Pallets leave our packing lines needing a logistics label that carries data known only at that moment. Today people print these labels and stick them on by hand, and some end up crooked, late or on the wrong pallet. We need an automatic print-and-apply labeler that stands beside the pallet conveyor. It must label the leading face, the side facing the machine or the trailing face of a stopped load.

We run the machines and pay for their repairs, so wearing and failing parts should be standard and quick to change. One person must change the label roll without tools, from one long side. Technicians may also use the other sides. The hall is dusty, and printer and labels must stay clean between pallets. The line's own fence keeps people away from the conveyor side. Its stop circuit must also stop this machine.

We expect to need 150 machines a year, in the middle price range.

| Need | Target or limit |
|---|---|
| Label and roll | 150 × 210 mm; roll up to Ø350 on a core of 76.2 to 77 mm bore |
| Reach to the near side, beyond the machine's foremost fixed part | at least 450 mm |
| Choice of label position along the conveyor | at least 450 mm |
| Pace | 120 pallets an hour, up to two labels each |
| Pressing force on the load | 10 to 40 N, with the load leaning up to 4° |
| Size when closed, without plugs | 1,250 mm toward the conveyor, 900 mm along it, 1,100 mm high |
| Room beside the machine for a roll change | at most 500 mm from the frame |
| Mass without roll | at most 170 kg |
| Closing force of any powered cover | at most 75 N |
| Supply | 230 V, at most 600 W; air at 6 bar, G1/4 |

**Design reasoning**

Below, x runs toward the conveyor, y from the doors to the far wall, and z up from the feet.

**1. What the machine has to carry**

The label weighs grams, so other loads set the sizes:
- **Roll.** A Ø260 roll weighs 6 kg, so a Ø350 one weighs 6 × (350² − 76²) / (260² − 76²) = 11 kg. Someone may push it on with 200 N.
- **Pressing.** Up to 40 N acts at the end of a long reach, forward or sideways.
- **People.** A hand may lean on a door with 100 N.

**2. Reaching three faces**

A single swinging arm is simple, but it only reaches an arc. At 505 mm radius it loses 505 − √(505² − 250²) = 66 mm of reach when 250 mm off centre, and it cannot choose its depth. I use two straight axes and a turning pad: 500 mm across, 640 mm out and ±90° of swivel.

**3. Hiding a 640 mm stroke in a 988 mm frame**

A rail under the arm would have to start behind the swivel motor, at x = 680 with the arm home. It needs 783 mm, so it would stick about 100 mm out of the rear. The rail therefore lies on the carriage, and two long guide blocks sit under the arm's tail.

The carriage is 10 mm steel, stiff under the overhang and growing with its rail. It rides on two miniature rails 460 mm apart. The arm is a 75 × 65 × 3 tube of 6063. A 35 N side push bends it by 35 × 691³ / (3 × 69,000 × 670,000) = 0.08 mm. The guides will give more, which is to be measured.

**4. Driving the axes**

Air cylinders suit fixed end positions, but the label position varies, so steppers drive T5 belts. At the reduced 1.1 A setting each linear axis gives 0.3 N m × 5 × 0.9 / 0.0159 m = 85 N peak, and I rate it at 60 N. Pressing needs 35 N. Accelerating the carriage and arm, an estimated 16 kg, at 2 m/s² needs 32 N. These do not coincide.

The swivel uses a 3 : 1 belt and gives 0.8 N m rated and 1.6 N m peak. A load that touches only the pad's side edge pushes with about 11 N at 80 mm, or 0.9 N m. That is just over the rating, but lasts only for the touch.

Nothing that the motors move can fall, so none has a brake. None has an encoder either. Steel flags tell the controller which way home lies. Rubber buffers, struck end on, stop each linear axis before its blocks leave the rail.

**5. Pressing gently on a leaning load**

The 160 × 220 pad holds the label by vacuum through 34 holes of Ø1.5. It floats on four springs of 0.58 N/mm. They are preloaded by 7 mm and travel 8 mm, so they press with 4 × 0.58 × 7 = 16 N to 4 × 0.58 × 15 = 35 N. The guide holes are Ø6.8 and only 1.5 mm long, so the pad can tilt without wedging. From the outer edge of the pin heads at one end to that of the stops at the other is 91 mm, so the tilt is atan(8 / 91) = 5.0°.

**6. Closing the mouth against dust**

A hinged flap over a 316 mm opening would sweep about as far toward the load. I use a sliding 5052 tray in the posts' slots instead. A 20 mm air cylinder moves it, as air is already there for the vacuum. At 2 bar it lifts with 63 N against 24 N of weight and 13 N of friction. At 1.5 bar it closes with 40 + 24 = 64 N. A safety edge reopens it, and a rod lock holds it when the air is dumped.

**7. Getting at the roll from a narrow aisle**

One door across the whole side would need about 900 mm to swing. Two doors of 444 mm need half that.

Reels and print engine hang on an 8 mm plate at y = 400. Fixing that plate 200 mm nearer the doors would put the web's middle at y = 95.5, outside the pad's range of 115 to 615. So the plate is a drawer with 200 mm of travel. An index plunger holds it at both ends. A thumb screw frees the reel's outer cheek.

**8. Feeding without jerking the roll**

Each reel spindle overhangs two 6004 bearings. The full roll puts 111 N × (118.5 + 33) / 33 = 510 N on the front one, about a tenth of its static rating.

A sprung dancer stores about 240 mm of web, roughly one label. A sprung shoe brakes the roll until the dancer lifts it. The spring pulls with 31 N, and the drum's drag helps to draw the shoe in: 31 × 60 / (35 − 0.6 × 10) = 64 N. With friction of 0.6, the brake gives 0.6 × 64 N × 0.069 m = 2.6 N m. The rewinder pulls through a slip clutch set to 0.8 N m.

**9. Making 150 a year**

This volume does not pay for moulds or dies.
- **Frame and doors:** standard 6063 profile, sawn, drilled and tapped. A welded frame would need straightening and is harder to repair.
- **Skins:** 1 mm sheet, stainless 304 except for the 5052 floor, laser-cut and folded where needed. Holes stay clear of bends.
- **Plates and blocks:** mostly 6061, laser-cut or sawn, then milled. The cross and arm rails lie in milled seats with a 1 mm wall as datum.
- **Shafts, spindles and sleeves:** turned.
- **Discs and panes:** routed polycarbonate.
- **Display case:** printed PA12.
- **Bought:** print engine, motors, guides, belts, bearings, flanged bushes, filter mats, valves, switches and power supplies.

**10. Leads, hoses and stopping**

The cross axis, the arm and the drawer each have a drag chain. The head's sensors plug into a junction box under the arm, so one can be changed without opening the trunk cable. The pad's two hoses are over 190 mm long and need 170 mm at full swivel.

The stop button, both door switches and the line's stop circuit act on one safety relay. It cuts motor power and valve power.

**11. Order of assembly**

1. Bolt up the frame; fit feet and floor.
2. Build the cross module on the bench. Set its rail beams parallel and tighten them, then ream the dowel holes through side bar and beam together.
3. Add carriage, arm, wrist and pad. Slide the module in and shim it.
4. Fit deck, controls, valves and cylinder; lower the shutter in from above.
5. Press each reel bearing on by its inner ring, then push the housing over both, so no pressing force crosses the balls.
6. Thread the web, hang the media plate, close the panels, put on the filter mats, hang the doors and test.

For service, the electrics open through a hatch in the far wall.

**12. Check against the brief**

- **Label and roll:** met. The 160 × 220 pad takes the 150 × 210 label, and sprung leaves on a Ø75.6 mandrel grip cores of 76.2 to 77. A Ø350 roll clears the dancer's roller by 14 mm at its closest.
- **Three faces:** met, by ±90° of swivel.
- **Reach:** met, 1,542 − 1,037 = 505 mm past the hood's screw heads, where 450 is needed. With the pad turned 90°, the label's middle lies 445 mm out.
- **Position along the conveyor:** met, 500 mm against at least 450.
- **Pace:** to be tested. The longest moves take 7.3 s a label, or 14.6 s of the 30 s for two, before printing, ramps and the slow touch. Motor torque at 1,500 rpm needs measuring.
- **Pressing force and lean:** met by the springs, 16 to 35 N and 5.0°. If the contact sensor fails, an axis at its full current can push with 85 N. Both linear axes therefore touch slowly, and their drivers have an input by which the controller cuts the current for the touch, to about 1.1 × 40 / 85 = 0.5 A, so that the axis stalls first; the speed and the exact setting have to be found by test.
- **Size:** met, 1,126 × 808 × 988 mm over air unit, handles, stop button and screw heads, within 1,250 × 900 × 1,100.
- **Room beside:** met, 455 mm of the 500 as the doors swing.
- **Mass:** to be weighed. The specification aims at 130 kg; adding up the pieces gives an estimate near 148 kg, still under 170.
- **Closing force:** met, 64 N before friction, under the 75 N allowed.
- **Power:** to be tested. Full ratings add up to 48 × 6.7 + 24 × 4.5 + 250 = 680 W, but they should not occur together. The controller makes sure of it by printing only while the arm and cross axis stand still; moves then take at most 430 W, which leaves 170 W for losses and the idling engine.
- **Air, tool-free roll change and line stop:** met, by a G1/4 inlet on a 10 bar air unit, the plunger and thumb screw, and the line's socket on the safety relay.
- **Dust:** to be tested. The shutter closes the mouth. Open vents in the rear wall and the hatch would let dust in, so filter mats cover them from outside, on hook tape that needs no tool. How warm the electrics run behind them has to be measured. The gaps round the doors, 2 to 6 mm wide, and three Ø10 screwdriver holes in the far wall are still open. They need brush strips and plugs before release; the model does not have them.
- **Standard wearing parts:** missed by the shutter guides, the springs of pad, dancer and brake, the mandrels' leaves and the controller board, which are made for this machine. Belts, guides, bearings and valves are bought, though the time to change each has still to be measured, and the brake lining is a length of stock rubber strip. That strip is not quick to change: it is glued to its shoe, and the roll, its mandrel and the inner cheek must come off first. The shoe must be redesigned to come off with the cheek in place. The shafts of the dancer and the brake lever each run in two catalogue flanged bushes in a turned housing, as the 8 mm plate alone is too thin to guide them. Whether catalogue slot sliders can guide the shutter, which its cylinder moves from one side, has to be worked out before release; the model does not have them. Catalogue springs, a bought core holder to replace the leaves and a standard controller have yet to be sought.
- **Price:** not costed. That needs quotes for 150 a year, and the buyer's figure for the middle range.

Two other weaknesses stay open. A stalled axis must home again; the time this costs has to be worked out. A spare side bar or rail beam must be reamed and pinned anew, because those pieces are a matched set; the buyer has to be asked whether a spare set, pinned ready, would do. The mouth relies on the line's fence, which the brief says keeps people away.

design.py (build123d, millimetres) builds the pieces and their assembly, and ends with product, the parts list, where each made piece names the folder of its shop programs. Its other words: bodies: what moves as one, the first standing still; joins: how the copies of a body hold; joints: a tree, each at 0 in the pose drawn; stops: copies that meet at the end of a range; couples: gears, screws, belts and cables; followers: pushed along until they touch; springs: their two ends; cables: drawn only; order: each copy with the way it comes from, and how far; show: about six seconds of the product at work; bends: pressed aside as the other moves; yearly: how many are made in a year; spec: the ratings, loads, sizes and flows of such a product; drives: what moves each axis; tools: tool points with their payload; tolerances: datums, sizes and fits that matter, by piece. Part 1 of 6:

FILE: design.py
import math

from build123d import *


X, Y, Z, NX, NY, NZ = (1, 0, 0), (0, 1, 0), (0, 0, 1), (-1, 0, 0), (0, -1, 0), (0, 0, -1)
UPON, UNDER = (Align.CENTER, Align.CENTER, Align.MIN), (Align.CENTER, Align.CENTER, Align.MAX)
CUT = Mode.SUBTRACT

# Threads and screws
G18 = 9.73  # G1/8 pipe thread
PITCH = {3: 0.5, 4: 0.7, 5: 0.8, 6: 1, 8: 1.25, G18: 0.907, 10: 1.5, 12: 1.5, 16: 1.5}
TAP_DRILL = {3: 2.5, 4: 3.3, 5: 4.2, 6: 5, 8: 6.8, G18: 8.8, 10: 8.5, 12: 10.5, 16: 14.5}
CLEAR = {3: 3.4, 4: 4.5, 5: 5.5, 6: 6.6, 8: 9}
SINK = 2.24  # ISO 10642 head, in diameters
POINT = 0.3  # a twist drill's point, in diameters
CAP_HEAD = {3: (5.5, 2.5), 4: (7, 3), 5: (8.5, 4), 6: (10, 5)}  # head, key
BUTTON_HEAD = {3: (5.7, 2), 4: (7.6, 2.5), 5: (9.5, 3), 6: (10.5, 4), 8: (14, 5)}
NUT = {3: (5.5, 2.4), 4: (7, 3.2), 5: (8, 4.7), 8: (13, 6.8)}  # across flats, height
BEARINGS = {6004: (20, 42, 12, 27), 6901: (12, 24, 6, 15.8)}  # bore, outside, width, inner ring
WASHER, LARGE_WASHER, TOOTHED_WASHER, MOTOR_SPACER_RING = (6.4, 18, 1.6), (5.3, 15, 1.2), (4.3, 8, 0.5), (5.3, 10)  # bore, outside, thickness
SEAT_GRIP = 0.01  # interference of a thin outer ring, which also stands on a shoulder
EDGE = 0.5  # lead-in chamfers

# Frame: 45 x 45 profile with the standard 8 mm slot
LENGTH, WIDTH, TOP, FOOT = 988, 730, 984, 6
PROFILE, SLOT, LIP, CORE = 45, 8.2, 4.5, 6.8
FRAME_SLOT = [(SLOT / 2, LIP), (10, LIP), (10, 10.2), (6.2, 14)]  # half width, depth
FRAME_VOID = (12, 20.5)  # corner hollows
HALF = PROFILE / 2
SILL = 242
LOW_Z, SILL_Z, MID_Z, TOP_Z = FOOT + HALF, SILL - HALF, 587.5, TOP - HALF
LEVELS = (LOW_Z, SILL_Z, MID_Z, TOP_Z)
REAR_X, FRONT_X, NEAR_Y, FAR_Y = HALF, LENGTH - HALF, HALF, WIDTH - HALF
INNER_Y = WIDTH - PROFILE
POSTS = [(x, y) for x in (REAR_X, FRONT_X) for y in (NEAR_Y, FAR_Y)]
LONG_RAILS = [(y, z) for z in LEVELS for y in (NEAR_Y, FAR_Y) if (y, z) != (NEAR_Y, MID_Z)]
CROSS_RAILS = [(REAR_X, z) for z in LEVELS] + [(FRONT_X, TOP_Z)]
LONG_RAIL, CROSS_RAIL = LENGTH - 2 * PROFILE, WIDTH - 2 * PROFILE
END_THREAD, KEY_HOLE, CAP = 20, 7, 3

# Panels
SHEET = 1
ROOF_SCREWS = [(x, y) for x in (130, LENGTH - 130) for y in (NEAR_Y, FAR_Y)] + [(x, WIDTH / 2) for x in (REAR_X, FRONT_X)]
FLOOR_SCREWS = ROOF_SCREWS[:5]
LOWER_SCREWS = [(x, z) for x in (REAR_X, LENGTH / 2, FRONT_X) for z in (LOW_Z, SILL_Z)]
FAR_SCREWS = [(x, z) for x in (REAR_X, FRONT_X) for z in (LOW_Z, MID_Z, TOP_Z)] + [(LENGTH / 2, LOW_Z), (FRONT_X, SILL_Z), (680, MID_Z), (680, TOP_Z)]
REAR_SCREWS = [(y, z) for y in (NEAR_Y, FAR_Y) for z in (80, 500, 910)]
DECK_END, DECK_EAR, DECK_SKIRT, DECK_LIP = 740, 170, 37, 15  # open toward the pad's path
DECK_SCREWS = [(x, PROFILE) for x in (150, 500, 850)] + [(x, INNER_Y) for x in (150, 650)] + [(PROFILE, y) for y in (150, 580)]
DECK_WAY_AT, DECK_WAY = (225, 650), (110, 36)  # for cables and hoses
HOOD_DEPTH, HOOD_LOW, HOOD_TOP, HOOD_IN = 46, 430, 942, 4
HOOD_TOP_SCREWS, HOOD_FACE_Z, HOOD_SPACER = (104, WIDTH - 104), 806, 14
INLET_AT, AIR_AT = (470, 480), (640, 490)  # rear wall, y and z
STOP_AT, RESET_AT = (905, 300), (845, 300)  # far wall, x and z, within reach and sight of the mouth
SOCKETS_AT, DATA_AT = ((470, 380), (530, 380), (590, 380)), (590, 320)  # line in, line out, line stop; Ethernet
REAR_EARTH_AT, GROMMET_LIP = (420, 480), 2
REAR_VENTS_AT, REAR_FILTER, HATCH_FILTER = (580, 840), (150, 120, 5), (450, 50, 5)  # the mats lie outside, on hook tape
INLET_HOLE, INLET_PITCH, STOP_D, SOCKET_D, AIR_PITCH = (28, 48), 40, 22, 16, 34

# Doors: 30 x 30 profile, slot 8
DOOR_PROFILE, DOOR_LIP = 30, 2.1
DOOR_SLOT = [(SLOT / 2, DOOR_LIP), (8.25, DOOR_LIP), (8.25, 5), (4.25, 9)]
DOOR_VOID = (10.1, 13.3)
SLOT_NUTS = {PROFILE: (19, 5, 2.5, 2.2), DOOR_PROFILE: (16, 4.2, 2.2, 1.6)}  # length, body, bevel, neck
DOOR_W, DOOR_H, DOOR_Z, DOOR_GAP, DOORS_APART = 444, 688, 245, 2, 6  # the middle gap lets the doors swing past each other
DOOR_BAR, DOOR_HALF = DOOR_W - 2 * DOOR_PROFILE, DOOR_PROFILE / 2
PANE_T, PANE_LAP, STRIP_DEPTH, STRIP_SQUEEZE = 4, 6, 7.5, 0.25
HINGE_ZS, HINGE_H, HINGE_T, HINGE_PIN = (394, 786), 40, 8, 6
HANDLE_Z, HANDLE_H, HANDLE_PITCH = 590, 112, 80
CATCH_IN, STRIKE_T, CATCH_T = 60, 6, 6

# Shutter and its cylinder
SHUTTER_T, SHUTTER_OUT, SHUTTER_IN, SHUTTER_Z, SHUTTER_H, SHUTTER_STROKE = 2, 38, 10, 330, 460, 320
SHUTTER_LIP = 20  # blunts the closing edge
SAFETY_EDGE, EDGE_LEAD_D, EDGE_LEAD_Y, EDGE_CLIP_Z = (10, 670, 8), 3, 636, 430  # under the lip, set back from the face
SLIDER, SLIDER_SCREWS, SLIDER_PLAY = (35, 8, 40), ((16, -10), (16, 10)), 0.3
GUIDE_ZS, SLIDER_ZS, SLIDER_FLOAT = (30, 430), (130, 430), 1.5  # the guides by the cylinder take the blade's whole moment; the near sliders float sideways
CYLINDER_Y, CYLINDER_Z, CYLINDER_BORE, CYLINDER_D, CYLINDER_CAP, PISTON, ROD = 670, 90, 20, 24, 20, 18, 8
CYLINDER_L = SHUTTER_STROKE + 2 * CYLINDER_CAP + PISTON
ROD_LOCK = (28, 60)  # diameter and length, on the cylinder's nose
ANGLE_T, ANGLE_FOOT, ANGLE_LEGS, ANGLE_W, ANGLE_SCREWS, CYLINDER_STUD = 5, 16, (30, 60), 30, (24, 46), 16
ANGLE_OUTLINE = [(0, 0), (-ANGLE_LEGS[0], 0), (-ANGLE_LEGS[0], -ANGLE_FOOT), (-ANGLE_T, -ANGLE_FOOT), (-ANGLE_T, -ANGLE_LEGS[1]), (0, -ANGLE_LEGS[1])]
LINK_T, LINK_W, LINK_Z, LINK_SCREW_Z, LINK_PITCH = 3, 28, 874, 772, 14

# Stepper motors, NEMA 23 face
MOTOR, MOTOR_PITCH, MOTOR_PILOT, MOTOR_BORE, MOTOR_FLANGE, MOTOR_REAR, MOTOR_SHAFT, FLAT = 56.4, 47.14, 38.1, 38.5, 5, 12, 30, 0.5
AXIS_MOTOR, SHORT_MOTOR = (76, 8, 35), (41, 6.35, 0)  # body length, shaft, length of the 5 : 1 gearhead
SLACK_BORE = 39.5  # on M4 screws a short motor shifts 0.5 each way, to tension its belt
MOTOR_HOLES = [(i * MOTOR_PITCH / 2, j * MOTOR_PITCH / 2) for i in (-1, 1) for j in (-1, 1)]

# T5 belts and pulleys
BELT_PITCH, BELT_BACK, BELT_TOOTH = 5, 0.5, [(-1.33, 0), (-0.89, 1.2), (0.89, 1.2), (1.33, 0)]
WIDE_BELT, NARROW_BELT, PULLEY_FLANGE, PULLEY_HUB = 16, 10, 1.5, 6
AXIS_TEETH, SMALL_TEETH, LARGE_TEETH, SHORT_CENTRES = 20, 10, 30, 134
AXIS_R = AXIS_TEETH * BELT_PITCH / (2 * math.pi)
CLUTCH_HUB, CLUTCH_PACK = (30, 7), (34, 10)  # diameter and length
LARGE_W, LARGE_SCREWS = NARROW_BELT + 2 + 2 * PULLEY_FLANGE, 15
IDLER_RISE, IDLER_SLEEVE, IDLER_PLATE, IDLER_SLOTS = 17, 29, (68, 18, 8), (29, 46)
TENSION_BLOCK, TENSION_GAP, TENSION_PITCH, JACK_Z, IDLER_TRAVEL = (12, 28, 8), 6, 16, 4.3, 6  # its jack screw pushes the idler's plate
SPANNER_RELIEF = (13, 4)  # under the jack screw's lock nut
CLAMP, CLAMP_HOLES, BLOCK_T, BLOCK_SCREWS, BLOCK_SINK = (35, 32, 6), (22, 23), 13.6, 9, 4.5
BLOCK_EARS, EAR_SCREWS = (70, 8), 29  # the cross belt's block is screwed from above, beside the arm's rail

# Guides: rail width and height, hole pitch, screw, counterbore, block top, gap under it, block width, holes across, their depth
MINI = dict(w=15, h=10, pitch=40, screw=3, sink=4.5, top=16, gap=4, wide=32, across=25, deep=4.5)
HEAVY = dict(w=15, h=15, pitch=60, screw=4, sink=5.3, top=28, gap=4.3, wide=34, across=26, deep=5)
SHORT_BLOCK, LONG_BLOCK, HEAVY_BLOCK = (42, 20), (59, 25), (61, 26)  # length, holes along
BUFFER, BUFFER_SEAT = 12, 5
CLIP_W, CLIP_WALL, CLIP_REACH = 9, 1, 9  # P-clips; the reach is from screw to lead
DATUM = 1  # depth of a guide's milled seat, whose wall is its datum
DOWEL, DOWEL_SEAT, DOWEL_PITCH = (3, 12), 2.97, 13  # reamed through side bar and beam together, to the tight seat; the bar is then opened to H7 in the same setting
SENSOR, SENSOR_L, SENSOR_PITCH, SENSOR_GAP, SENSOR_SPACER = 8, 32, 18, 2, (3.2, 6, 4)
CHAIN_W, CHAIN_H, CHAIN_WALL, CHAIN_SIDE, CHAIN_R, CHAIN_LINK, CHAIN_CHEEK, CHAIN_PLAY = 46, 20, 2.5, 4, 38, 20, 4, 0.2
CHAIN_TAB, CHAIN_TAB_PITCH, CHAIN_END_SCREWS, CHAIN_SPACER = 10, 14, (-22, -10), (4.3, 8, 8)

# Cross axis
CROSS_STROKE, ARM_Y = 500, 317
CROSS_HOME = (WIDTH - CROSS_STROKE) / 2
SIDE_T, SIDE_H, SIDE_XS, SIDE_SCREWS = 6, 43, (PROFILE, 941), (330, 520, 715, 870)  # the bars stop against the rear rail
SHIM = (30, 40, 2)  # takes up the play that the applicator needs to slide in
BEAM_W, BEAM_H, BEAM_TOP, BEAM_SCREWS = 20, 40, 49, 7.5
BEAM_Y, BEAM_L = PROFILE + SIDE_T, CROSS_RAIL - 2 * SIDE_T - SHIM[2]
BEAM_XS, FRONT_BEAM_X, FRONT_BEAM_Y = (290, 750), 824, 115
CROSS_BLOCKS, CROSS_OVERRUN = (-28, 28), 6
CROSS_RAIL_L = CROSS_STROKE + 2 * CROSS_BLOCKS[1] + SHORT_BLOCK[0] + 2 * CROSS_OVERRUN
CROSS_BUFFER, STRIKER_X, STRIKER_PITCH = (25, 15), 600, 58  # on the side bars, struck end on; 1.3 J and the motor's 85 N press one in by 2.7
STRIKER, STRIKER_Y = (20, BEAM_L - 2 * CROSS_BUFFER[1] - CROSS_STROKE, 45), BEAM_Y + (BEAM_L - WIDTH) / 2  # under the carriage
CROSS_MOTOR_Y, CROSS_BELT_Z, CROSS_CENTRES, CROSS_CLAMP_Y = 84, 35, 575, 6.5
MOTOR_PLATE_T, MOTOR_PLATE_END, MOTOR_PLATE_SCREWS = 8, 168, (130, 155)
BEAM_BACK = FRONT_BEAM_X - BEAM_W / 2
CROSS_BELT_X = BEAM_BACK - IDLER_PLATE[2] - IDLER_RISE
IDLER_WINDOW = (26, 22, 2)  # in the side bar: the idler's flanges enter it as the belt is tensioned
GUARD, GUARD_PITCH, GUARD_SPACER = (64, 30, 1.5), 16, (3.2, 6, 5)  # covers the cross idler; the ears of the belt's block pass over it
CROSS_CHAIN_Y, CROSS_CHAIN_END, CROSS_CHAIN_RUNS = 385, 20, 270
CROSS_SENSOR_Y, FLAG_T, FLAG_ZS, FLAG_SCREWS = 30, 2, (28, 62), ((145, 35), (305, 35))

# Carriage and arm; y is measured from the arm's centre line
ARM_STROKE, ARM_OUT, PICK_UP_SPARE = 640, 240, 4  # the label is picked up short of the buffer, so the controller can trim that place
BLOCK_TOP, CARRIAGE_T = BEAM_TOP + MINI["top"], 10
CARRIAGE_Z = BLOCK_TOP - DATUM
CARRIAGE_TOP = CARRIAGE_Z + CARRIAGE_T
ARM_RAIL_Z, ARM_SEAT_W, BLOCK_SEAT_W = CARRIAGE_TOP - DATUM, 18.5, 34
CARRIAGE_OUTLINE = [(30, -52), (66, -52), (80, -42), (225, -42), (255, -88), (770, -88), (808, -42), (820, 42), (820, 84), (725, 84), (690, 50), (150, 50), (110, 100), (47, 100), (47, 42), (4, 42), (4, -26)]
CARRIAGE_WINDOWS = [(x, -64) for x in (350, 530, 610, 690)]
FIXTURE_HOLES = [(130, -28), (380, 32), (560, -30), (700, 32)]  # hold the plate while its seats are milled
FOOT_X, FOOT_SIZE, ARM_BLOCKS, FOOT_SINK = 325, (132, 80, 15), (-37, 37), 7
FOOT_COUNTERBORE, BLOCK_COUNTERBORE = 6.5, 8
FOOT_Z = ARM_RAIL_Z + MINI["top"]
FOOT_SCREWS = [(x, y) for x in (-55, 55) for y in (-22, 22)]
ARM_BUFFER, ARM_BUFFER_STUD, ARM_BUFFER_Z, ARM_OVERRUN = (12, 12), (4, 10), 21, 5  # struck end on, by the foot at home and by the belt's block fully out
ARM_STOP, ARM_STOP_YS = (12, 12, 27), (34, 43.5)  # the buffers' posts; the tube passes over them, the swivel motor and the head's leads beside the front one
FOOT_STEP = (10, 13.5)  # in the foot's rear corner, for the rear buffer
ARM_RAIL_X, ARM_RAIL_L = FOOT_X - ARM_OUT + ARM_STROKE / 2, ARM_STROKE + 2 * ARM_BLOCKS[1] + LONG_BLOCK[0] + 2 * ARM_OVERRUN
ARM_MOTOR_X, ARM_BELT_Y, ARM_CENTRES, ARM_CLAMP_X, MOTOR_SPACER = 76, 70, 732.5, 368, 44
ARM_BELT_Z = CARRIAGE_TOP + IDLER_PLATE[2] + IDLER_RISE
ARM_SENSOR_X, ARM_CHAIN_X, ARM_CHAIN_END, ARM_CHAIN_RUNS = 48, 450, 370, 340
ARM_CLEAR, CLEAR_SENSOR_AT, CLEAR_SENSOR_L = 250, (330, -30), 30  # so far out of its home, the pad turns and crosses clear of both cabinet and load
ARM_FLAG, ARM_FLAG_SCREWS = (ARM_CLEAR + 12, 16, 3), (15, 45)  # it covers that sensor from home to there
LEAD_D, LEAD_X, LEAD_CLIP_ZS = 6, 160, (116, 146)  # the arm motor's lead rises outside the belt's loop
LEAD_BRACKET_XS, LEAD_BRACKET_YS, LEAD_BRACKET_H, LEAD_BRACKET_T, LEAD_BRACKET_SCREWS = (150, 180), (30, 95), 80, 2, ((157, 38), (173, 38))
TUBE_W, TUBE_H, TUBE_T, TUBE_R = 75, 65, 3, 2
FOOT_BAR = (20, 68, 6)  # spreads the foot screws' load to the tube's side walls
TUBE_X, TUBE_Z, WRIST_X = FOOT_X - FOOT_SIZE[0] / 2, FOOT_Z + FOOT_SIZE[2], 912
TUBE_TOP = TUBE_Z + TUBE_H
TUBE_WAY, TUBE_WINDOW, TUBE_OUTLETS = 25, (300, 140), (620, 877)
JUNCTION_X, JUNCTION, JUNCTION_PITCH, JUNCTION_SINK = 740, (60, 60, 18), 44, 5  # under the tube; it passes over the arm's rail
JUNCTION_PORTS, JUNCTION_PORT_Z = (-19, 0, 19), 10
M12, M12_SOCKET, M12_PLUG = 12, (15, 6), (14.5, 38)  # IEC 61076-2-101: thread; diameter and length
COVER_T, COVER_X, COVER_SCREWS = 1.5, 400, ((420, 0), (640, 0), (793, -22), (814, 22), (835, -22))
WRIST_L, WRIST_W, WRIST_Z, WRIST_TOP, WRIST_ROOF, TONGUE = 70, 74, 129, 168, 5, 40
TONGUE_TOP_SCREWS, TONGUE_SIDE_SCREW, WRIST_SCREWS = (879, 902), (890, 159), (917.5, 965)
EXTENSION_Z, EXTENSION_T, EXTENSION_W, NECK, BOSS = 128, 15, 66, 28, 40
CHANNEL_PLAY, BELT_ROOM = 0.05, (60, 60, 8)  # in the wrist block: length, width, corner
HEAD_TRIM = 2  # slots in the wrist block set the pad's height and tilt at the peel bar
EXTENSION_TOP, PIVOT_X = EXTENSION_Z + EXTENSION_T, 1082
SWIVEL_SENSOR_X = -29  # from the pivot
HOSE_BLOCK_X, HOSE_BLOCK, HOSE_Y, HOSE_Z, HOSE_SCREWS = 960, (20, 50, 28), 10, 16, ((-6, -20), (6, 20))

# Head: x from the pivot toward the pad's face, y across the pad, z from the pad's middle
SWIVEL, SWIVEL_RANGE, PAD_Z = 20, 90, 168
PIVOT_D, PIVOT_CAM, PIVOT_STEP = 12, (22, 5), (14.5, 1)
LARGE_Z = EXTENSION_TOP + 1
HUB_Z, HUB_T, HUB_D, HUB_W, CARRIER_X, HUB_SCREWS = LARGE_Z + LARGE_W, 10, 46, 40, 28, 12
PIVOT_L = HUB_Z + HUB_T - EXTENSION_Z - 0.5
CARRIER_T, CARRIER_WAIST, CARRIER_EAR, PAD_GAP, PAD_TRAVEL = 6, 22, 9, 14, 8
PINS = [(y, z) for y in (-35, 35) for z in (-48, 48)]
PIN_D, PIN_THREAD, PIN_RELIEF = 6, 9.5, (6, 2)  # ISO 7379; its tip has room in the pad's face
PIN_HOLE, PIN_LAND, SPRING_POCKET = 6.8, 1.5, 10.5
PAD_SPRING = dict(wire=0.7, outer=10, active_coils=4.5, free_length=25.5)
PAD_STOPS, PAD_STOP_D = [(y, math.copysign(33, z)) for y, z in PINS], 10
CONTACT_Z, CONTACT_D, CONTACT_ENDS = 13, 8, (-20, 10)  # next to the pad's middle, where a touch at any edge trips it
PAD_W, PAD_H, PAD_BACK_T, PAD_FACE_T = 160, 220, 8, 4
PAD_X = CARRIER_X + CARRIER_T + PAD_GAP
PAD_SCREWS = [(36.5 * i, 41.2 * (j - 2.5)) for i in range(-2, 3) for j in range(6) if abs(i) != 1 or j in (0, 5)]
CHANNEL_W, CHANNEL_DEPTH = 6, 3
CHANNELS = [((-50, 0), (50, 0)), ((-50, 88), (50, 88))] + [((y, -88), (y, z)) for y, z in ((-50, 44), (-18, 88), (18, 88), (50, 44))]
SUCTION_D, SUCTION = 1.5, [(y, 22 * j) for y in (-50, -18, 18, 50) for j in range(-4, 5) if (abs(y), j) != (50, 3)]
PAD_PORT, EYE_HOLE = 38, 8
LABEL_EYE, LOAD_EYE = (-62, 60), (79, 41)  # one sees the label through a hole, one the load past the label's edge
EYE, EYE_BLOCK, EYE_PITCH, EYE_SCREW_X = (19, 11, 34), (20, 8, 35), 25, 15
SPLITTER_Z, SPLITTER, SPLITTER_PITCH, PLUG_L = -76, (64, 20, 14), 52, 72
SCANNER, SCANNER_WINDOW, SCANNER_SCREWS = (44, 22, 24), (32, 11, 1), [(-14, -99), (14, -99)]
SCANNER_TILT, SCANNER_BACK, SCANNER_SCREW_BACK = 35, 2.5, 16  # it looks up past the pad's edge, at the label's middle once the pad is 175 off the load
SCANNER_BRACKET_T, SCANNER_BRACKET_LEGS = 1.5, (17, 24)

# Media drawer: x as in the cabinet, y upward, z out of the plate toward the doors
PLATE_Y, PLATE_T, PLATE_XS, PLATE_ZS, PLATE_NOTCH = 400, 8, (53, 935), (246, 900), (770, 283)
DRAWER_STROKE, DRAWER_BLOCKS, DRAWER_OVERRUN = 200, (455, 625), 24.5  # it brings the rolls to the doorway, with the doors at 90 degrees
DRAWER_BUFFER, BUFFER_STUD = (25, 25), 12  # on the posts, struck end on
DRAWER_CHAIN, DRAWER_CHAIN_END, DRAWER_CHAIN_RUNS, CHAIN_BRACKET, CHAIN_BRACKET_PITCH = (688, 470), -17, 310, (10, 32, 60), 16
DRAWER_RAIL_L = DRAWER_STROKE + DRAWER_BLOCKS[1] - DRAWER_BLOCKS[0] + HEAVY_BLOCK[0] + 2 * DRAWER_OVERRUN
DRAWER_RAIL_Y = (sum(DRAWER_BLOCKS) - DRAWER_STROKE) / 2
HANGER_T, HANGER_TOP, HANGER_END, HANGER_FLANGE, HANGER_SCREWS = 4, TOP - PROFILE - HEAVY["top"], INNER_Y - DRAWER_BUFFER[1], 40, (645, 760, 875)
HANGER_SCREW_IN = 28
LOCK_Z, LOCK_OUT, LOCK_X, LOCK_BLOCK, LOCK_PITCH, LOCK_PIN, KEEPER, KEEPER_PITCH = MID_Z, 20, 72, (15, 40, 35), 26, 6, (104, 30, 6), 50
KEEPER_RAMP, KEEPER_NOSE = 17, 0.5  # the ramp lifts the plunger as the drawer comes to either end
UNWIND_AT, REWIND_AT = (458, 688), (800, 680)
SPINDLE_D, SPINDLE_END, SPINDLE_RECESS, SHOULDER_D, TAIL_END = 40, 212, (28, 2), 26, -84
HOUSING_D, HOUSING_L, HOUSING_LIP, HOUSING_HOLE, HOUSING_PCD = 70, 48, 3, 37, 56
HOUSING_BACK = -PLATE_T - HOUSING_L
CLIPS = {12: (1, 11.5, 1.1), 20: (1.2, 19, 1.3)}  # DIN 471: thickness, groove, its width
COLLAR_D, COLLAR_L, COLLAR_Z, COLLAR_PCD, DISC_T = 78, 22, 2, 58, 3
INSERT, KNOB, KNOB_TURN = (10, 14), (16, 8, 20), 170  # a padded thumb screw in a brass insert holds the outer cheek
ADAPTER_D, ADAPTER_L, ADAPTER_GAP, ADAPTER_NOSE = 75.6, 145, 4, (42, 50)  # a mandrel for 3 inch cores of 76.2 to 77, with a lead-in cone
LEAF_T, LEAF_W, LEAF_R, LEAF_ANGLE, LEAF_FREE, LEAF_FOOT, LEAF_FLOOR, LEAF_Z = 0.8, 16, 4, 8, 4.5, 7, 30, 104  # two bowed leaves press into the core
UNWIND_DISC, REWIND_DISC, WEB_W, ROLL_D, LINER_D, CORE_D = 350, 240, 155, 260, 110, 76.2
WEB_Z = COLLAR_Z + COLLAR_L + DISC_T
PICK_UP_Y = PLATE_Y - WEB_Z - WEB_W / 2  # the pad stands under the middle of the web
REWIND_PLATE_T, REWIND_BELT_Z = 6, 20
DANCER_AT, DANCER_L, DANCER_REST, DANCER_SWING, DANCER_Z, DANCER_T, DANCER_W = (520, 830), 160, 12, 45, 3, 6, 30  # it stores 240 of web
DANCER_LEG, DANCER_LEG_ANGLE, FINGER, FINGER_LOST = 55, 112, (45, 12), 27  # the finger lifts the brake once the dancer has swung so far
DRUM_D, DRUM_HUB = 138, 12  # the hub holds the set screw, and lets the lever pass behind the rim
BRAKE_R, BRAKE_ANGLE, BRAKE_W, BRAKE_PIVOT, BRAKE_TAIL, BRAKE_NOSE = 79, 133, 16, -35, -95, 104  # along the lever from its shoe
SHOE_L, SHOE_T, SHOE_BACK, SHOE_SCREWS, SHOE_SPACER, LINING_T, LINING_L = 44, 8, 10, ((-15, 2), (15, 2)), (4.3, 8, 6), 6, 42  # the spring follows 3 of wear; then the strip is changed
DANCER_SHAFT, DANCER_HOUSING = (12, 39), (20, 28, 23)
FLANGED_BUSH = (14, 20, 12, 1)  # outside, flange, length, flange's thickness
DANCER_SPRING, SPRING_PIN, SPRING_SPAN, SPRING_Z = dict(wire=1.6, outer=12, active_coils=66, free_length=125), 5, 170, 16  # on the dancer and on the brake
ROLLERS_AT, ROLLER_D, ROLLER_BORE, ROLLER_L, ROLLER_GAP = ((677, 520), (895, 535)), 30, 22, 176, 12
ROLLER_PIN_L = ROLLER_GAP + ROLLER_L + 0.2
ENGINE_XS, ENGINE_ZS, ENGINE_DEPTH, ENGINE_HOLE = (718, 918), (285, 512), 265, (735, 901, 312, 488)
ENGINE_NOSE = (20, 192)  # the print head stands out beside the cover: how far, and to what depth
ENGINE_SCREWS = [(726, 300), (726, 500), (818, 500), (910, 500), (910, 300)]
AIR_TUBE_AT, AIR_TUBE, AIR_JETS, AIR_AIM = (926, 294), (8, 2, 195), range(45, 166, 20), 240
STAY, STAY_RISE, STAY_PITCH, STAY_TAB = (15, 25), 26, 14, (14, 4)  # holds the air tube's free end
DISPLAY_AT, DISPLAY, DISPLAY_DEPTH, DISPLAY_TILT, DISPLAY_WALL, DISPLAY_SCREWS = (299, 416), (172, 102), 42, 11, 2.5, (156, 86)
DISPLAY_WAY, PLATE_EARTH_AT = 20, (424, 265)
LCD, LCD_HOLES, LCD_WINDOW, LCD_Y, KEYPAD, KEYPAD_Y = (122, 44), (115, 37), (100, 26), 18, (156, 38), -25
LCD_TERMINAL = (80, 30, 8)

# Controls, in a tray that opens through the far wall; places are as seen from there
CONTROL_T, BOX_XS, BOX_ZS, BOX_DEPTH, BOX_FLANGE = 3, (110, 620), (612, 938), 85, 38
CONTROL_SCREWS = [(x, z) for x in (140, 590) for z in (MID_Z, TOP_Z)]
HATCH_XS, HATCH_Z, HATCH_GAP = (100, 630), 572, 1
HATCH_SCREWS = [(x, z) for x in (130, 365, 600) for z in (MID_Z, TOP_Z)]
HATCH_VENTS = [(sum(HATCH_XS) / 2, z) for z in (BOX_ZS[0] + 40, BOX_ZS[1] - 40)]
BOX_WAY_AT, BOX_WAY, GLAND_XS, GLAND_HEIGHT = (457, 45), (290, 44), (281, 253, 225), 30  # in the bottom wall
MOTOR_SUPPLY_AT, MOTOR_SUPPLY, MOTOR_SUPPLY_HOLES = (235, 868), (215, 115, 30), (150, 50)
LOGIC_SUPPLY_AT, LOGIC_SUPPLY, LOGIC_SUPPLY_HOLES = (185, 745), (129, 97, 30), (78, 50)
DRIVERS_AT, DRIVER, DRIVER_PITCH = [(400 + 55 * k, 865) for k in range(4)], (30, 118, 76), 110
BOARD_AT, BOARD, BOARD_CORNER, BOARD_HOLES, STANDOFF = (500, 715), (160, 100, 1.6), 3, (150, 90), 10
PLUGS = {"supply": (-66, -41), "safety": (-56, -41), "home": (-43, -41), "trunk": (-23, -41), "shutter": (11, -41), "valves": (27.5, -41), "line out": (58, -41),
         "engine": (-66, 41), "display": (-53, 41), "scanner": (39, 41), "line in": (53, 41), **{f"driver {k}": (18 * k - 32, 41) for k in range(4)}}  # pin 1 on the board
DIN_AT, DIN_L, DIN_PITCH = (335, 715), 160, 144
DIN_MODULES = {"Mains terminals": (-54, 18, 60, 50, 3), "Fuse terminals": (-29, 24, 72, 56, 4), "Safety relay": (4, 35, 99, 70, 6), "Device server": (42, 30, 90, 70, 3)}  # place, width, length, height, poles
VALVE_XS, VALVE_ZS, VALVE_DEPTH, VALVE_PLATE_SCREWS = (625, 925), (420, 555), 45, (660, 890)
VALVES_AT, VALVES_PITCH, EJECTOR_AT, EJECTOR_PITCH, DUMP_AT, DUMP_PITCH = (763, 485), 140, (660, 480), 56, (895, 499), 56
VALVE_ROW = {"lock": -48, "vacuum": -24, "shutter": 0, "blow-off": 24, "assist": 48}
THROTTLES, ADJUSTER_HOLE = [(VALVE_ROW[name], 12) for name in ("vacuum", "blow-off", "assist")], 10  # the shutter's pressures and speed are fixed
VALVE_CLIP_AT = (642, 530)


def on(point, normal, along=None):
    """A place on a face: z out of the face, x along the given way."""
    return Plane(origin=point, z_dir=normal, x_dir=along or (Y if abs(normal[0]) > 0.9 else X)).location


def grid(pitch, z=0, at=(0, 0)):
    return [Pos(at[0] + i * pitch[0] / 2, at[1] + j * pitch[1] / 2, z) for i in (-1, 1) for j in (-1, 1)]


def ring(pcd, count, z=0, start=0):
    return [Rot(0, 0, start + 360 * k / count) * Pos(pcd / 2, 0, z) for k in range(count)]


def level(points, z=0):
    return [Pos(x, y, z) for x, y in points]


def row(length, pitch):
    """Evenly spaced holes about the middle of a guide rail."""
    count = int((length - 24) // pitch) + 1
    return [pitch * (k - (count - 1) / 2) for k in range(count)]


FLIP = Rot(180, 0, 0)


# Features

def block(x0, x1, y0, y1, z0, z1, mode=Mode.ADD):
    with Locations(((x0 + x1) / 2, (y0 + y1) / 2, (z0 + z1) / 2)):
        Box(abs(x1 - x0), abs(y1 - y0), abs(z1 - z0), mode=mode)


def boss(places, d, height):
    with Locations(*places):
        Cylinder(d / 2, height, align=UPON)


HOLES = []  # each hole as it is modelled, for the programs' hole tables: kind, place, diameter, depth


def drill(places, d, depth, kind="drill"):
    HOLES.extend((kind, place, d, depth) for place in places if kind)
    with Locations(*places):
        Cylinder(d / 2, depth, align=UNDER, mode=CUT)


def ream(places, d, depth):
    drill(places, d, depth, "ream")


def drill_point(places, d, depth):
    """The cone at the floor of a blind hole."""
    with Locations(*[place * Pos(0, 0, -depth) for place in places]):
        Cone(0, d / 2, POINT * d, align=UNDER, mode=CUT)


def tap(places, d, depth, blind=True):
    drill(places, d, depth, "blind tap" if blind else "tap")
    if blind:
        drill(places, TAP_DRILL[d], depth + 3 * PITCH[d], None)


def countersink(places, d, depth):
    HOLES.extend(("countersink", place, d, depth) for place in places)
    drill(places, CLEAR[d], depth, None)
    with Locations(*places):
        Cone(CLEAR[d] / 2, SINK * d / 2, (SINK * d - CLEAR[d]) / 2, align=UNDER, mode=CUT)


def lead_in(places, d):
    with Locations(*places):
        Cone(d / 2, d / 2 + EDGE, EDGE, align=UNDER, mode=CUT)


def hexagon(places, flats, height, mode=Mode.ADD):
    with BuildSketch(mode=Mode.PRIVATE) as section:
        RegularPolygon(flats / 2, 6, major_radius=False)
    for place in places:
        extrude(place * section.face(), amount=height, mode=mode)


def turned(outline):
    """Revolves (diameter, z) points about z."""
    with BuildSketch(Plane.XZ, mode=Mode.PRIVATE) as section:
        Polygon(*[(d / 2, z) for d, z in outline], align=None)
    revolve(section.sketch, Axis.Z)


def sleeve_outline(bore, d, length, edge=EDGE):
    return [(bore + 2 * edge, 0), (d - 2 * edge, 0), (d, edge), (d, length - edge), (d - 2 * edge, length), (bore + 2 * edge, length), (bore, length - edge), (bore, edge)]


def flange(start, end, out, up, t, leg):
    """A square bend of inside radius t with its leg, along an edge of the sheet's outer face; leg is the outside size."""
    start, out, up = Vector(start), Vector(out), Vector(up)
    with BuildSketch(Plane(origin=start, x_dir=out, z_dir=out.cross(up)), mode=Mode.PRIVATE) as section:
        with BuildLine():
            RadiusArc((0, 0), (2 * t, 2 * t), -2 * t)
            Polyline((2 * t, 2 * t), (2 * t, leg), (t, leg), (t, 2 * t))
            RadiusArc((t, 2 * t), (0, t), t)
            Line((0, t), (0, 0))
        make_face()
    extrude(section.sketch, amount=(Vector(end) - start).length, dir=(Vector(end) - start).normalized())


# Standard parts

def make_screw(head, d, length):
    with BuildPart() as screw:
        tip = [(d, 0.5 - length), (d - 1, -length), (0, -length)]
        if head == "cap":
            (across, key), top = CAP_HEAD[d], d
            turned([(0, d), (0.9 * across, d), (across, 0.9 * d), (across, 0), (d, 0), *tip])
        elif head == "button":
            (across, key), top = BUTTON_HEAD[d], 0.55 * d
            with BuildSketch(Plane.XZ):
                with BuildLine():
                    Polyline((across / 2, 0.15 * top), (across / 2, 0), (d / 2, 0), *[(a / 2, z) for a, z in tip], (0, top), (0.6 * key, top))
                    RadiusArc((0.6 * key, top), (across / 2, 0.15 * top), 0.55 * across)
                make_face()
            revolve(axis=Axis.Z)
        elif head == "sunk":
            key, top = BUTTON_HEAD[d][1], 0
            turned([(0, 0), (SINK * d, 0), (d, (1 - SINK) * d / 2), *tip])
        elif head == "set":
            key, top = d / 2, 0
            turned([(0, 0), (d, 0), *tip])
        else:  # pan head tapping screw
            key, top = 2, 2.2
            turned([(0, top), (4.6, top), (5.6, 1.4), (5.6, 0), (d, 0), (d, 1.5 - length), (1, -length), (0, -length)])
        hexagon([Pos(0, 0, top)], key, -0.35 * d, CUT)
    return screw.part


def make_nut(d):
    with BuildPart() as nut:
        hexagon([Pos()], *NUT[d])
        drill([FLIP], d, NUT[d][1])
    return nut.part


def make_hammer_nut(d, profile):
    """For the 8 mm profile slot; it drops in and turns a quarter."""
    width, (length, body, bevel, neck) = 7.8, SLOT_NUTS[profile]
    with BuildPart() as nut:
        with BuildSketch(Plane.YZ):
            Polygon((-length / 2, 0), (-length / 2, bevel - body), (bevel - length / 2, -body), (length / 2 - bevel, -body), (length / 2, bevel - body), (length / 2, 0), align=None)
        extrude(amount=width / 2, both=True)
        with BuildSketch() as plan:
            Rectangle(width, length)
            fillet([v for v in plan.vertices() if v.X * v.Y > 0], 0.45 * width)
        extrude(amount=-body, mode=Mode.INTERSECT)
        with BuildSketch() as rib:
            Rectangle(width, width)
            fillet([v for v in rib.vertices() if v.X * v.Y > 0], 0.45 * width)
        extrude(amount=neck)
        boss([on((0, s * width / 2, neck / 2), (0, s, 0)) for s in (-1, 1)], 1, (SLOT - width) / 2)  # its holding spring bears on the slot's lips
        drill([Pos(0, 0, neck)], d, neck + body)
    return nut.part


def make_ring(bore, d, length):
    with BuildPart() as part:
        boss([Pos()], d, length)
        drill([FLIP], bore, length)
    return part.part


def make_inner_ring(size):
    bore, _, width, ring_d = BEARINGS[size]
    return make_ring(bore, ring_d, width)


def make_outer_ring(size):
    _, outside, width, ring_d = BEARINGS[size]
    return make_ring(ring_d + 0.1, outside, width)


def make_circlip(d):
    thick, groove, _ = CLIPS[d]
    with BuildPart() as clip:
        with BuildSketch():
            with Locations((-0.4, 0)):
                Circle(groove / 2 + 2.1)
            with Locations((groove / 2 + 1.6, 0)):
                RectangleRounded(4.4, 9, 1.5)
            Circle(groove / 2, mode=CUT)
            with Locations((groove / 2 + 1, 0)):
                Rectangle(8, 1.5, mode=CUT)
        extrude(amount=thick)
    return clip.part


def make_round_grommet(hole, wall):
    bore, rim = hole - 2 * GROMMET_LIP, hole + 2 * GROMMET_LIP
    with BuildPart() as grommet:
        turned([(bore, GROMMET_LIP), (rim, GROMMET_LIP), (rim, 0), (hole, 0), (hole, -wall), (rim, -wall), (rim, -wall - GROMMET_LIP), (bore, -wall - GROMMET_LIP)])
    return grommet.part


def make_buffer():
    d = height = BUFFER
    with BuildPart() as buffer:
        turned([(4.3, 0), (d, 0), (d, height - 1), (d - 2, height), (7.4, height), (7.4, BUFFER_SEAT), (4.3, BUFFER_SEAT)])
    return buffer.part


def make_stud_buffer(size, thread, stud):
    with BuildPart() as buffer:
        boss([Pos()], *size)
        boss([FLIP], thread, stud)
    return buffer.part


def make_cable_clip(d):
    """About its screw; the lead runs along y."""
    eye = on((-CLIP_REACH, CLIP_W / 2, d / 2 + CLIP_WALL), Y)
    with BuildPart() as clip:
        block(-CLIP_REACH, CLIP_W / 2, -CLIP_W / 2, CLIP_W / 2, 0, 2 * CLIP_WALL)
        boss([eye * FLIP], d + 2 * CLIP_WALL, CLIP_W)
        drill([eye], d, CLIP_W)
        drill([Pos(0, 0, 2 * CLIP_WALL)], CLEAR[3], 2 * CLIP_WALL)
    return clip.part


def make_barrel_sensor(ends):
    """M8 x 1, about the face of its lock nut."""
    with BuildPart() as sensor:
        boss([Pos(0, 0, ends[0])], CONTACT_D, ends[1] - ends[0])
        hexagon([Pos()], 13, -4)
    return sensor.part


def make_cable_plug(male):
    """About the face that meets its socket."""
    d, length = M12_PLUG
    with BuildPart() as plug:
        turned([(0, 0), (d, 0), (d, 12), (d - 2, 12), (d - 2, length - 10), (8, length), (0, length)])
        if male:
            boss([FLIP], M12, M12_SOCKET[1])
        else:
            drill([FLIP], M12, M12_SOCKET[1] + 1)
    return plug.part


def make_dowel():
    d, length = DOWEL
    with BuildPart() as pin:  # ISO 8734
        turned([(0, 0), (d, 0), (d, EDGE - length), (d - EDGE, -length), (0, -length)])
    return pin.part


FITTINGS = {G18: (8, 14, 18.5, 6), 5: (6, 10, 17, 4)}  # thread: tube, hexagon, height, thread length


def make_fitting(thread):
    tube, flats, height, stud = FITTINGS[thread]
    with BuildPart() as fitting:
        hexagon([Pos()], flats, 5)
        boss([Pos()], flats - 0.2, height)
        boss([FLIP], thread, stud)
        boss([Pos(0, 0, height)], tube + 2, 1.2)
        boss([Pos(0, 0, height + 1.2)], flats - 1, 1.3)  # release collar
        drill([Pos(0, 0, height + 2.5)], tube + 0.1, height - 0.5)
        drill([Pos(0, 0, height)], 0.55 * thread, height + stud)
    return fitting.part


def motor_body(top, tall):
    with BuildSketch(Plane.XY.offset(top), mode=Mode.PRIVATE) as section:
        Rectangle(MOTOR, MOTOR)
        with PolarLocations(MOTOR_PITCH / math.sqrt(2) + 5, 4, start_angle=45):
            SlotCenterToCenter(10, 9.6, mode=CUT)
    extrude(section.sketch, amount=-tall)


def make_motor_flange(length, shaft, gear):
    with BuildPart() as cap:
        with BuildSketch():
            RectangleRounded(MOTOR, MOTOR, 4)
        extrude(amount=-MOTOR_FLANGE)
        if gear:
            boss([FLIP], MOTOR - 0.4, gear)
            motor_body(-gear, MOTOR_FLANGE)
        boss([Pos()], MOTOR_PILOT, 1.6)
        drill([Pos(0, 0, 1.6)], shaft + 0.1, 1.6 + MOTOR_FLANGE - 1)
        drill(level(MOTOR_HOLES), 5.1, MOTOR_FLANGE)
    return cap.part


def motor_lead(length):
    return on((0, -MOTOR / 2, MOTOR_REAR / 2 - length), NY)


def make_motor_end(length, shaft, gear):
    with BuildPart() as cap:
        motor_body(MOTOR_REAR - length, MOTOR_REAR)
        boss([motor_lead(length)], 9, 3)
    return cap.part


def make_motor_stator(length, shaft, gear):
    with BuildPart() as stator:
        motor_body(-gear - MOTOR_FLANGE, length - gear - MOTOR_FLANGE - MOTOR_REAR)
    return stator.part


def make_motor_shaft(length, shaft, gear):
    with BuildPart() as part:
        turned([(0, 1.1 - MOTOR_FLANGE), (shaft, 1.1 - MOTOR_FLANGE), (shaft, MOTOR_SHAFT - EDGE), (shaft - 2 * EDGE, MOTOR_SHAFT), (0, MOTOR_SHAFT)])
        block(shaft / 2 - FLAT, shaft, -shaft, shaft, 2, MOTOR_SHAFT, CUT)
    return part.part


def pitch_radius(teeth):
    return teeth * BELT_PITCH / (2 * math.pi)


def pulley_rim(teeth, belt):
    """Teeth and flanges about z = 0, with a groove on x."""
    r, face = pitch_radius(teeth) - 0.5, belt + 2
    with BuildSketch(mode=Mode.PRIVATE) as section:
        Circle(r)
        with PolarLocations(r, teeth):
            Polygon((0.3, 1.7), (-1.9, 0.9), (-1.9, -0.9), (0.3, -1.7), align=None, mode=CUT)
    extrude(section.sketch, amount=face / 2, both=True)
    boss([Pos(0, 0, face / 2), FLIP * Pos(0, 0, face / 2)], round(2 * r + 4.6), PULLEY_FLANGE)


MOTOR_PULLEYS = {AXIS_TEETH: (WIDE_BELT, AXIS_MOTOR[1], 23, 4), SMALL_TEETH: (NARROW_BELT, SHORT_MOTOR[1], 16, 3)}  # belt, bore, hub, set screw


def set_screw_z(teeth):
    return -(MOTOR_PULLEYS[teeth][0] / 2 + 1 + PULLEY_FLANGE + PULLEY_HUB / 2)


def make_motor_pulley(teeth):
    belt, bore, hub, screw = MOTOR_PULLEYS[teeth]
    with BuildPart() as pulley:
        pulley_rim(teeth, belt)
        boss([Pos(0, 0, set_screw_z(teeth) - PULLEY_HUB / 2)], hub, PULLEY_HUB)
        drill([Pos(0, 0, belt)], bore, 3 * belt)
        drill([on((hub / 2, 0, set_screw_z(teeth)), X)], screw, hub / 2)
    return pulley.part


def make_large_pulley():
    with BuildPart() as pulley:
        pulley_rim(LARGE_TEETH, NARROW_BELT)
        boss([FLIP * Pos(0, 0, LARGE_W / 2)], *PIVOT_STEP)
        drill([Pos(0, 0, LARGE_W / 2)], PIVOT_D, 2 * LARGE_W)
        drill([Pos(0, y, LARGE_W / 2) for y in (-LARGE_SCREWS, LARGE_SCREWS)], 4, LARGE_W)
        drill([on((pitch_radius(LARGE_TEETH), 0, 0), X)], 4, pitch_radius(LARGE_TEETH))
    return pulley.part


CLUTCH_SCREW_Z = -LARGE_W / 2 - 3

def make_clutch_pulley():
    with BuildPart() as pulley:
        pulley_rim(LARGE_TEETH, NARROW_BELT)
        boss([FLIP * Pos(0, 0, LARGE_W / 2)], *CLUTCH_HUB)
        boss([Pos(0, 0, LARGE_W / 2)], *CLUTCH_PACK)
        drill([Pos(0, 0, 2 * LARGE_W)], PIVOT_D, 4 * LARGE_W)
        drill([on((CLUTCH_HUB[0] / 2, 0, CLUTCH_SCREW_Z), X)], 4, CLUTCH_HUB[0] / 2)
    return pulley.part


def make_idler():
    with BuildPart() as idler:
        pulley_rim(AXIS_TEETH, WIDE_BELT)
        drill([Pos(0, 0, WIDE_BELT)], 10.05, 2 * WIDE_BELT)
    return idler.part


def make_idler_sleeve():
    half, top = WIDE_BELT / 2 + 1 + PULLEY_FLANGE + 0.2, IDLER_SLEEVE - IDLER_RISE
    with BuildPart() as sleeve:
        turned([(6.2, -IDLER_RISE), (14, -IDLER_RISE), (14, -half), (10, -half), (10, half), (14, half), (14, top), (6.2, top)])
    return sleeve.part


class Belt:
    """A belt from pulley 1 at the origin to pulley 2 on x; s runs clockwise from where it leaves pulley 1, and a tooth stands at phase."""

    def __init__(self, teeth1, teeth2, centres, width, phase=0):
        self.r1, self.r2, self.centres, self.width, self.phase = pitch_radius(teeth1), pitch_radius(teeth2), centres, width, phase
        self.slope = math.asin((self.r1 - self.r2) / centres)
        self.run, self.wrap = centres * math.cos(self.slope), self.r2 * (math.pi - 2 * self.slope)
        self.length = 2 * self.run + self.wrap + self.r1 * (math.pi + 2 * self.slope)
        self.teeth = round(self.length / BELT_PITCH)
        self.turns = [90 - math.degrees(self.slope + s / r) for s, r in ((phase, self.r1), (phase - self.run, self.r2))]  # where the pulleys' grooves stand

    def point(self, s, h):
        s, a = s % self.length, self.slope
        if s < self.run:
            return (self.r1 + h) * math.sin(a) + s * math.cos(a), (self.r1 + h) * math.cos(a) - s * math.sin(a)
        if (s := s - self.run) < self.wrap:
            t = math.pi / 2 - a - s / self.r2
            return self.centres + (self.r2 + h) * math.cos(t), (self.r2 + h) * math.sin(t)
        if (s := s - self.wrap) < self.run:
            return self.centres + (self.r2 + h) * math.sin(a) - s * math.cos(a), -(self.r2 + h) * math.cos(a) - s * math.sin(a)
        t = a - math.pi / 2 - (s - self.run) / self.r1
        return (self.r1 + h) * math.cos(t), (self.r1 + h) * math.sin(t)


def make_belt(belt):
    inside = [belt.point(belt.phase + k * belt.length / belt.teeth + u, -BELT_BACK - depth) for k in range(belt.teeth) for u, depth in BELT_TOOTH]
    a, b = belt.point(0, BELT_BACK), belt.point(belt.run, BELT_BACK)
    with BuildPart() as part:
        with BuildLine(mode=Mode.PRIVATE) as back:
            Line(a, b)
            ThreePointArc(b, (belt.centres + belt.r2 + BELT_BACK, 0), (b[0], -b[1]))
            Line((b[0], -b[1]), (a[0], -a[1]))
            ThreePointArc((a[0], -a[1]), (-belt.r1 - BELT_BACK, 0), a)
        extrude(Pos(0, 0, -belt.width / 2) * Face(back.wire(), [Wire.make_polygon(inside)]), amount=belt.width, dir=Z)
    return part.part


def make_clamp_plate():
    """Its grooves take the T5 teeth."""
    with BuildPart() as plate:
        Box(*CLAMP, align=UPON)
        with BuildSketch(Plane.XZ):
            with GridLocations(BELT_PITCH, 1, CLAMP[0] // BELT_PITCH, 1):
                Polygon((-1.35, 0), (1.35, 0), (0.9, 1.3), (-0.9, 1.3), align=None)
        extrude(amount=CLAMP[1], both=True, mode=CUT)
        drill(grid(CLAMP_HOLES, CLAMP[2]), CLEAR[3], CLAMP[2])
    return plate.part


def guide_section(guide, play):
    w, h = guide["w"] / 2 + play, guide["h"]
    side = [(w, -play), (w, 0.45 * h), (w - 1.3, 0.58 * h), (w - 1.3, 0.68 * h), (w, 0.8 * h), (w, h + play)]
    with BuildSketch(Plane.YZ, mode=Mode.PRIVATE) as section:
        Polygon(*side, *[(-y, z) for y, z in side[::-1]], align=None)
    return section.sketch


def make_guide_rail(guide, length):
    holes = [Pos(x, 0, guide["h"]) for x in row(length, guide["pitch"])]
    with BuildPart() as rail:
        extrude(guide_section(guide, 0), amount=length / 2, both=True)
        drill(holes, guide["screw"] + 0.5, guide["h"])
        drill(holes, CAP_HEAD[guide["screw"]][0] + 0.5, guide["sink"])
    return rail.part


def make_guide_block(guide, size):
    length, along = size
    with BuildPart() as part:
        block(8 - length / 2, length / 2 - 8, -guide["wide"] / 2, guide["wide"] / 2, guide["gap"], guide["top"])
        block(-length / 2, length / 2, 0.5 - guide["wide"] / 2, guide["wide"] / 2 - 0.5, guide["gap"], guide["top"] - 0.6)
        extrude(guide_section(guide, 0.04), amount=length, both=True, mode=CUT)
        drill(grid((along, guide["across"]), guide["top"]), guide["screw"], guide["deep"])
    return part.part


SENSOR_HOLES = [(-SENSOR_PITCH / 2, 0), (SENSOR_PITCH / 2, 0)]


def make_home_sensor():
    """It senses at one end; its lead leaves at the other."""
    with BuildPart() as sensor:
        Box(SENSOR_L, SENSOR, SENSOR, align=UPON)
        chamfer(sensor.edges().filter_by(Axis.X), 0.5)
        drill(level(SENSOR_HOLES, SENSOR), 3.2, SENSOR)
    return sensor.part


def chain_loop(runs, end):
    """Where the bend of a drag chain begins, from its fixed end, with its moving end at end."""
    return (runs + end) / 2


CHAIN_HOLES = [(-CHAIN_TAB, -CHAIN_TAB_PITCH / 2), (-CHAIN_TAB, CHAIN_TAB_PITCH / 2)]
CHAIN_TOP = 2 * CHAIN_R + CHAIN_H


def make_drag_chain(runs, end):
    loop, middle = chain_loop(runs, end), CHAIN_TOP / 2

    def side(height, past):
        with BuildSketch(Plane.XZ, mode=Mode.PRIVATE) as section:
            with Locations((loop, middle)):
                Circle(CHAIN_R + height / 2)
                Circle(CHAIN_R - height / 2, mode=CUT)
                Rectangle(CHAIN_TOP, CHAIN_TOP, align=(Align.MAX, Align.CENTER), mode=CUT)
            for start, z in ((0, middle - CHAIN_R), (end, middle + CHAIN_R)):
                with Locations((loop, z)):
                    Rectangle(loop - start + past, height, align=(Align.MAX, Align.CENTER))
        return section.sketch

    links = [Pos(loop - CHAIN_LINK * k, 0, z) for start, z in ((0, middle - CHAIN_R), (end, middle + CHAIN_R)) for k in range(1, int((loop - start) // CHAIN_LINK))]
    links += [Pos(loop, 0, middle) * Rot(0, a, 0) * Pos(0, 0, CHAIN_R) for a in range(0, 181, 30)]
    with BuildPart() as chain:
        extrude(side(CHAIN_H, 0), amount=CHAIN_W / 2, both=True)
        extrude(side(CHAIN_H - 2 * CHAIN_WALL, 1), amount=CHAIN_W / 2 - CHAIN_SIDE, both=True, mode=CUT)
        with Locations(*links):
            Box(CHAIN_LINK / 2, CHAIN_W - 2 * CHAIN_SIDE, CHAIN_H + 2, mode=CUT)
        with Locations(*[link * Pos(0, y, 0) for link in links for y in (-CHAIN_W / 2, CHAIN_W / 2)]):
            Box(1, 2, CHAIN_H + 2, mode=CUT)
        block(-2 * CHAIN_TAB, 0, -CHAIN_W / 2, CHAIN_W / 2, 0, CHAIN_WALL)
        drill(level(CHAIN_HOLES, CHAIN_WALL), CLEAR[4], CHAIN_WALL)
    return chain.part


CHAIN_END_HOLES = [on((x, CHAIN_W / 2 + CHAIN_PLAY, CHAIN_TOP - CHAIN_H / 2), NY) for x in CHAIN_END_SCREWS]


def make_chain_end():
    inside = CHAIN_W / 2 + CHAIN_PLAY
    with BuildPart() as end:
        block(-30, 15, inside, inside + CHAIN_CHEEK, CHAIN_TOP - CHAIN_H, CHAIN_TOP + CHAIN_PLAY)
        block(0, 15, -inside - 2, -inside, CHAIN_TOP - CHAIN_H, CHAIN_TOP + CHAIN_PLAY)
        block(0, 15, -inside - 2, inside + CHAIN_CHEEK, CHAIN_TOP + CHAIN_PLAY, CHAIN_TOP + CHAIN_PLAY + 2)
        countersink(CHAIN_END_HOLES, 3, CHAIN_CHEEK)
    return end.part


# Frame and panels

def slotted_section(size, slot, void, corner):
    side = [(size / 2 + 1, slot[0][0])] + [(size / 2 - depth, half) for half, depth in slot]
    with BuildSketch(mode=Mode.PRIVATE) as section:
        RectangleRounded(size, size, corner)
        with PolarLocations(0, 4):
            Polygon(*side, *[(x, -y) for x, y in side[::-1]], align=None, mode=CUT)
        with GridLocations(sum(void), sum(void), 2, 2):
            RectangleRounded(void[1] - void[0], void[1] - void[0], 1, mode=CUT)
        Circle(CORE / 2, mode=CUT)
    return section.sketch


def frame_section():
    return slotted_section(PROFILE, FRAME_SLOT, FRAME_VOID, 2)


def door_section():
    return slotted_section(DOOR_PROFILE, DOOR_SLOT, DOOR_VOID, 1.5)


POST_KEY_HOLES = [on((HALF * n[0], HALF * n[1], z - FOOT), n) for z in LEVELS for n in (X, Y)]  # the key reaches the rails' bolts through these


def make_post():
    with BuildPart() as post:
        extrude(frame_section(), amount=TOP - FOOT)
        drill(POST_KEY_HOLES, KEY_HOLE, PROFILE)
        tap([FLIP], 8, END_THREAD - 3, blind=False)
    return post.part


def tapped_bar(section, length):
    with BuildPart() as bar:
        extrude(section, amount=length)
        tap([FLIP, Pos(0, 0, length)], 8, END_THREAD, blind=False)
    return bar.part


def make_long_rail():
    return tapped_bar(frame_section(), LONG_RAIL)


def make_cross_rail():
    return tapped_bar(frame_section(), CROSS_RAIL)


def make_foot_plate():
    with BuildPart() as plate:
        with BuildSketch():
            RectangleRounded(PROFILE, PROFILE, 2)
        extrude(amount=FOOT)
        countersink([FLIP], 8, FOOT)
    return plate.part


def make_cap(size, height):
    with BuildPart() as cap:
        with BuildSketch():
            RectangleRounded(size, size, 2)
        extrude(amount=height)
        chamfer(cap.edges().group_by(Axis.Z)[-1], 0.8)
        boss([FLIP], CORE + 0.04, 8)
    return cap.part


def notched_panel(screws):
    with BuildPart() as panel:
        with BuildSketch():
            Rectangle(LENGTH, WIDTH, align=Align.MIN)
            with Locations(*POSTS):
                RectangleRounded(PROFILE + 4, PROFILE + 4, 1.5, mode=CUT)
        extrude(amount=SHEET)
        drill(level(screws, SHEET), CLEAR[6], SHEET)
    return panel.part


def make_roof():
    return notched_panel(ROOF_SCREWS)


def make_floor():
    return notched_panel(FLOOR_SCREWS)


def wall(length, top, screws):
    """A flat panel that stands on the foot plates' level."""
    with BuildSketch(mode=Mode.PRIVATE) as outline:
        with Locations((length / 2, (FOOT + top) / 2)):
            RectangleRounded(length - 2, top - FOOT, 2)
    extrude(outline.sketch, amount=SHEET)
    drill(level(screws, SHEET), CLEAR[6], SHEET)


def make_lower_panel():
    with BuildPart() as panel:
        wall(LENGTH, SILL, LOWER_SCREWS)
    return panel.part


BOX_AT = on((sum(BOX_XS), INNER_Y - BOX_DEPTH, 0), Y, NX)
VALVE_PLATE_AT = on((sum(VALVE_XS), INNER_Y - VALVE_DEPTH, 0), Y, NX)


def make_far_panel():
    adjusters = [(VALVE_PLATE_AT * Pos(*VALVES_AT) * Pos(*at)).position for at in THROTTLES]
    with BuildPart() as panel:
        wall(LENGTH, TOP, FAR_SCREWS)
        with BuildSketch():  # for the control cover
            with Locations((sum(HATCH_XS) / 2, TOP)):
                RectangleRounded(HATCH_XS[1] - HATCH_XS[0], 2 * (TOP - HATCH_Z), 3)
        extrude(amount=SHEET, mode=CUT)
        drill([Pos(at.X, at.Z, SHEET) for at in adjusters], ADJUSTER_HOLE, SHEET)  # a screwdriver sets the pad's air while labels run
        drill(level([STOP_AT], SHEET), STOP_D + 0.3, SHEET)
        drill(level([RESET_AT], SHEET), SOCKET_D + 0.3, SHEET)
    return panel.part


INLET_SCREWS = [(INLET_AT[0] + s * INLET_PITCH / 2, INLET_AT[1]) for s in (-1, 1)]
AIR_SCREWS = [(AIR_AT[0] + s * AIR_PITCH / 2, AIR_AT[1]) for s in (-1, 1)]


def make_rear_panel():
    with BuildPart() as panel:
        wall(WIDTH, TOP, REAR_SCREWS)
        with BuildSketch():
            with Locations(INLET_AT):
                RectangleRounded(*INLET_HOLE, 1)
            with Locations(REAR_VENTS_AT):  # vents
                with GridLocations(1, 12, 1, 8):
                    SlotOverall(120, 5)
        extrude(amount=SHEET, mode=CUT)
        drill(level(INLET_SCREWS, SHEET), CLEAR[3], SHEET)
        drill(level([REAR_EARTH_AT], SHEET), CLEAR[4], SHEET)
        drill(level(AIR_SCREWS, SHEET), CLEAR[5], SHEET)
        drill(level([AIR_AT, DATA_AT, *SOCKETS_AT], SHEET), SOCKET_D + 0.3, SHEET)
    return panel.part


def deck_normal(x, y):
    return X if x == PROFILE else Y if y == PROFILE else NY


DRAWER_CHAIN_AT = on((*DRAWER_CHAIN, SILL), Z, Y)
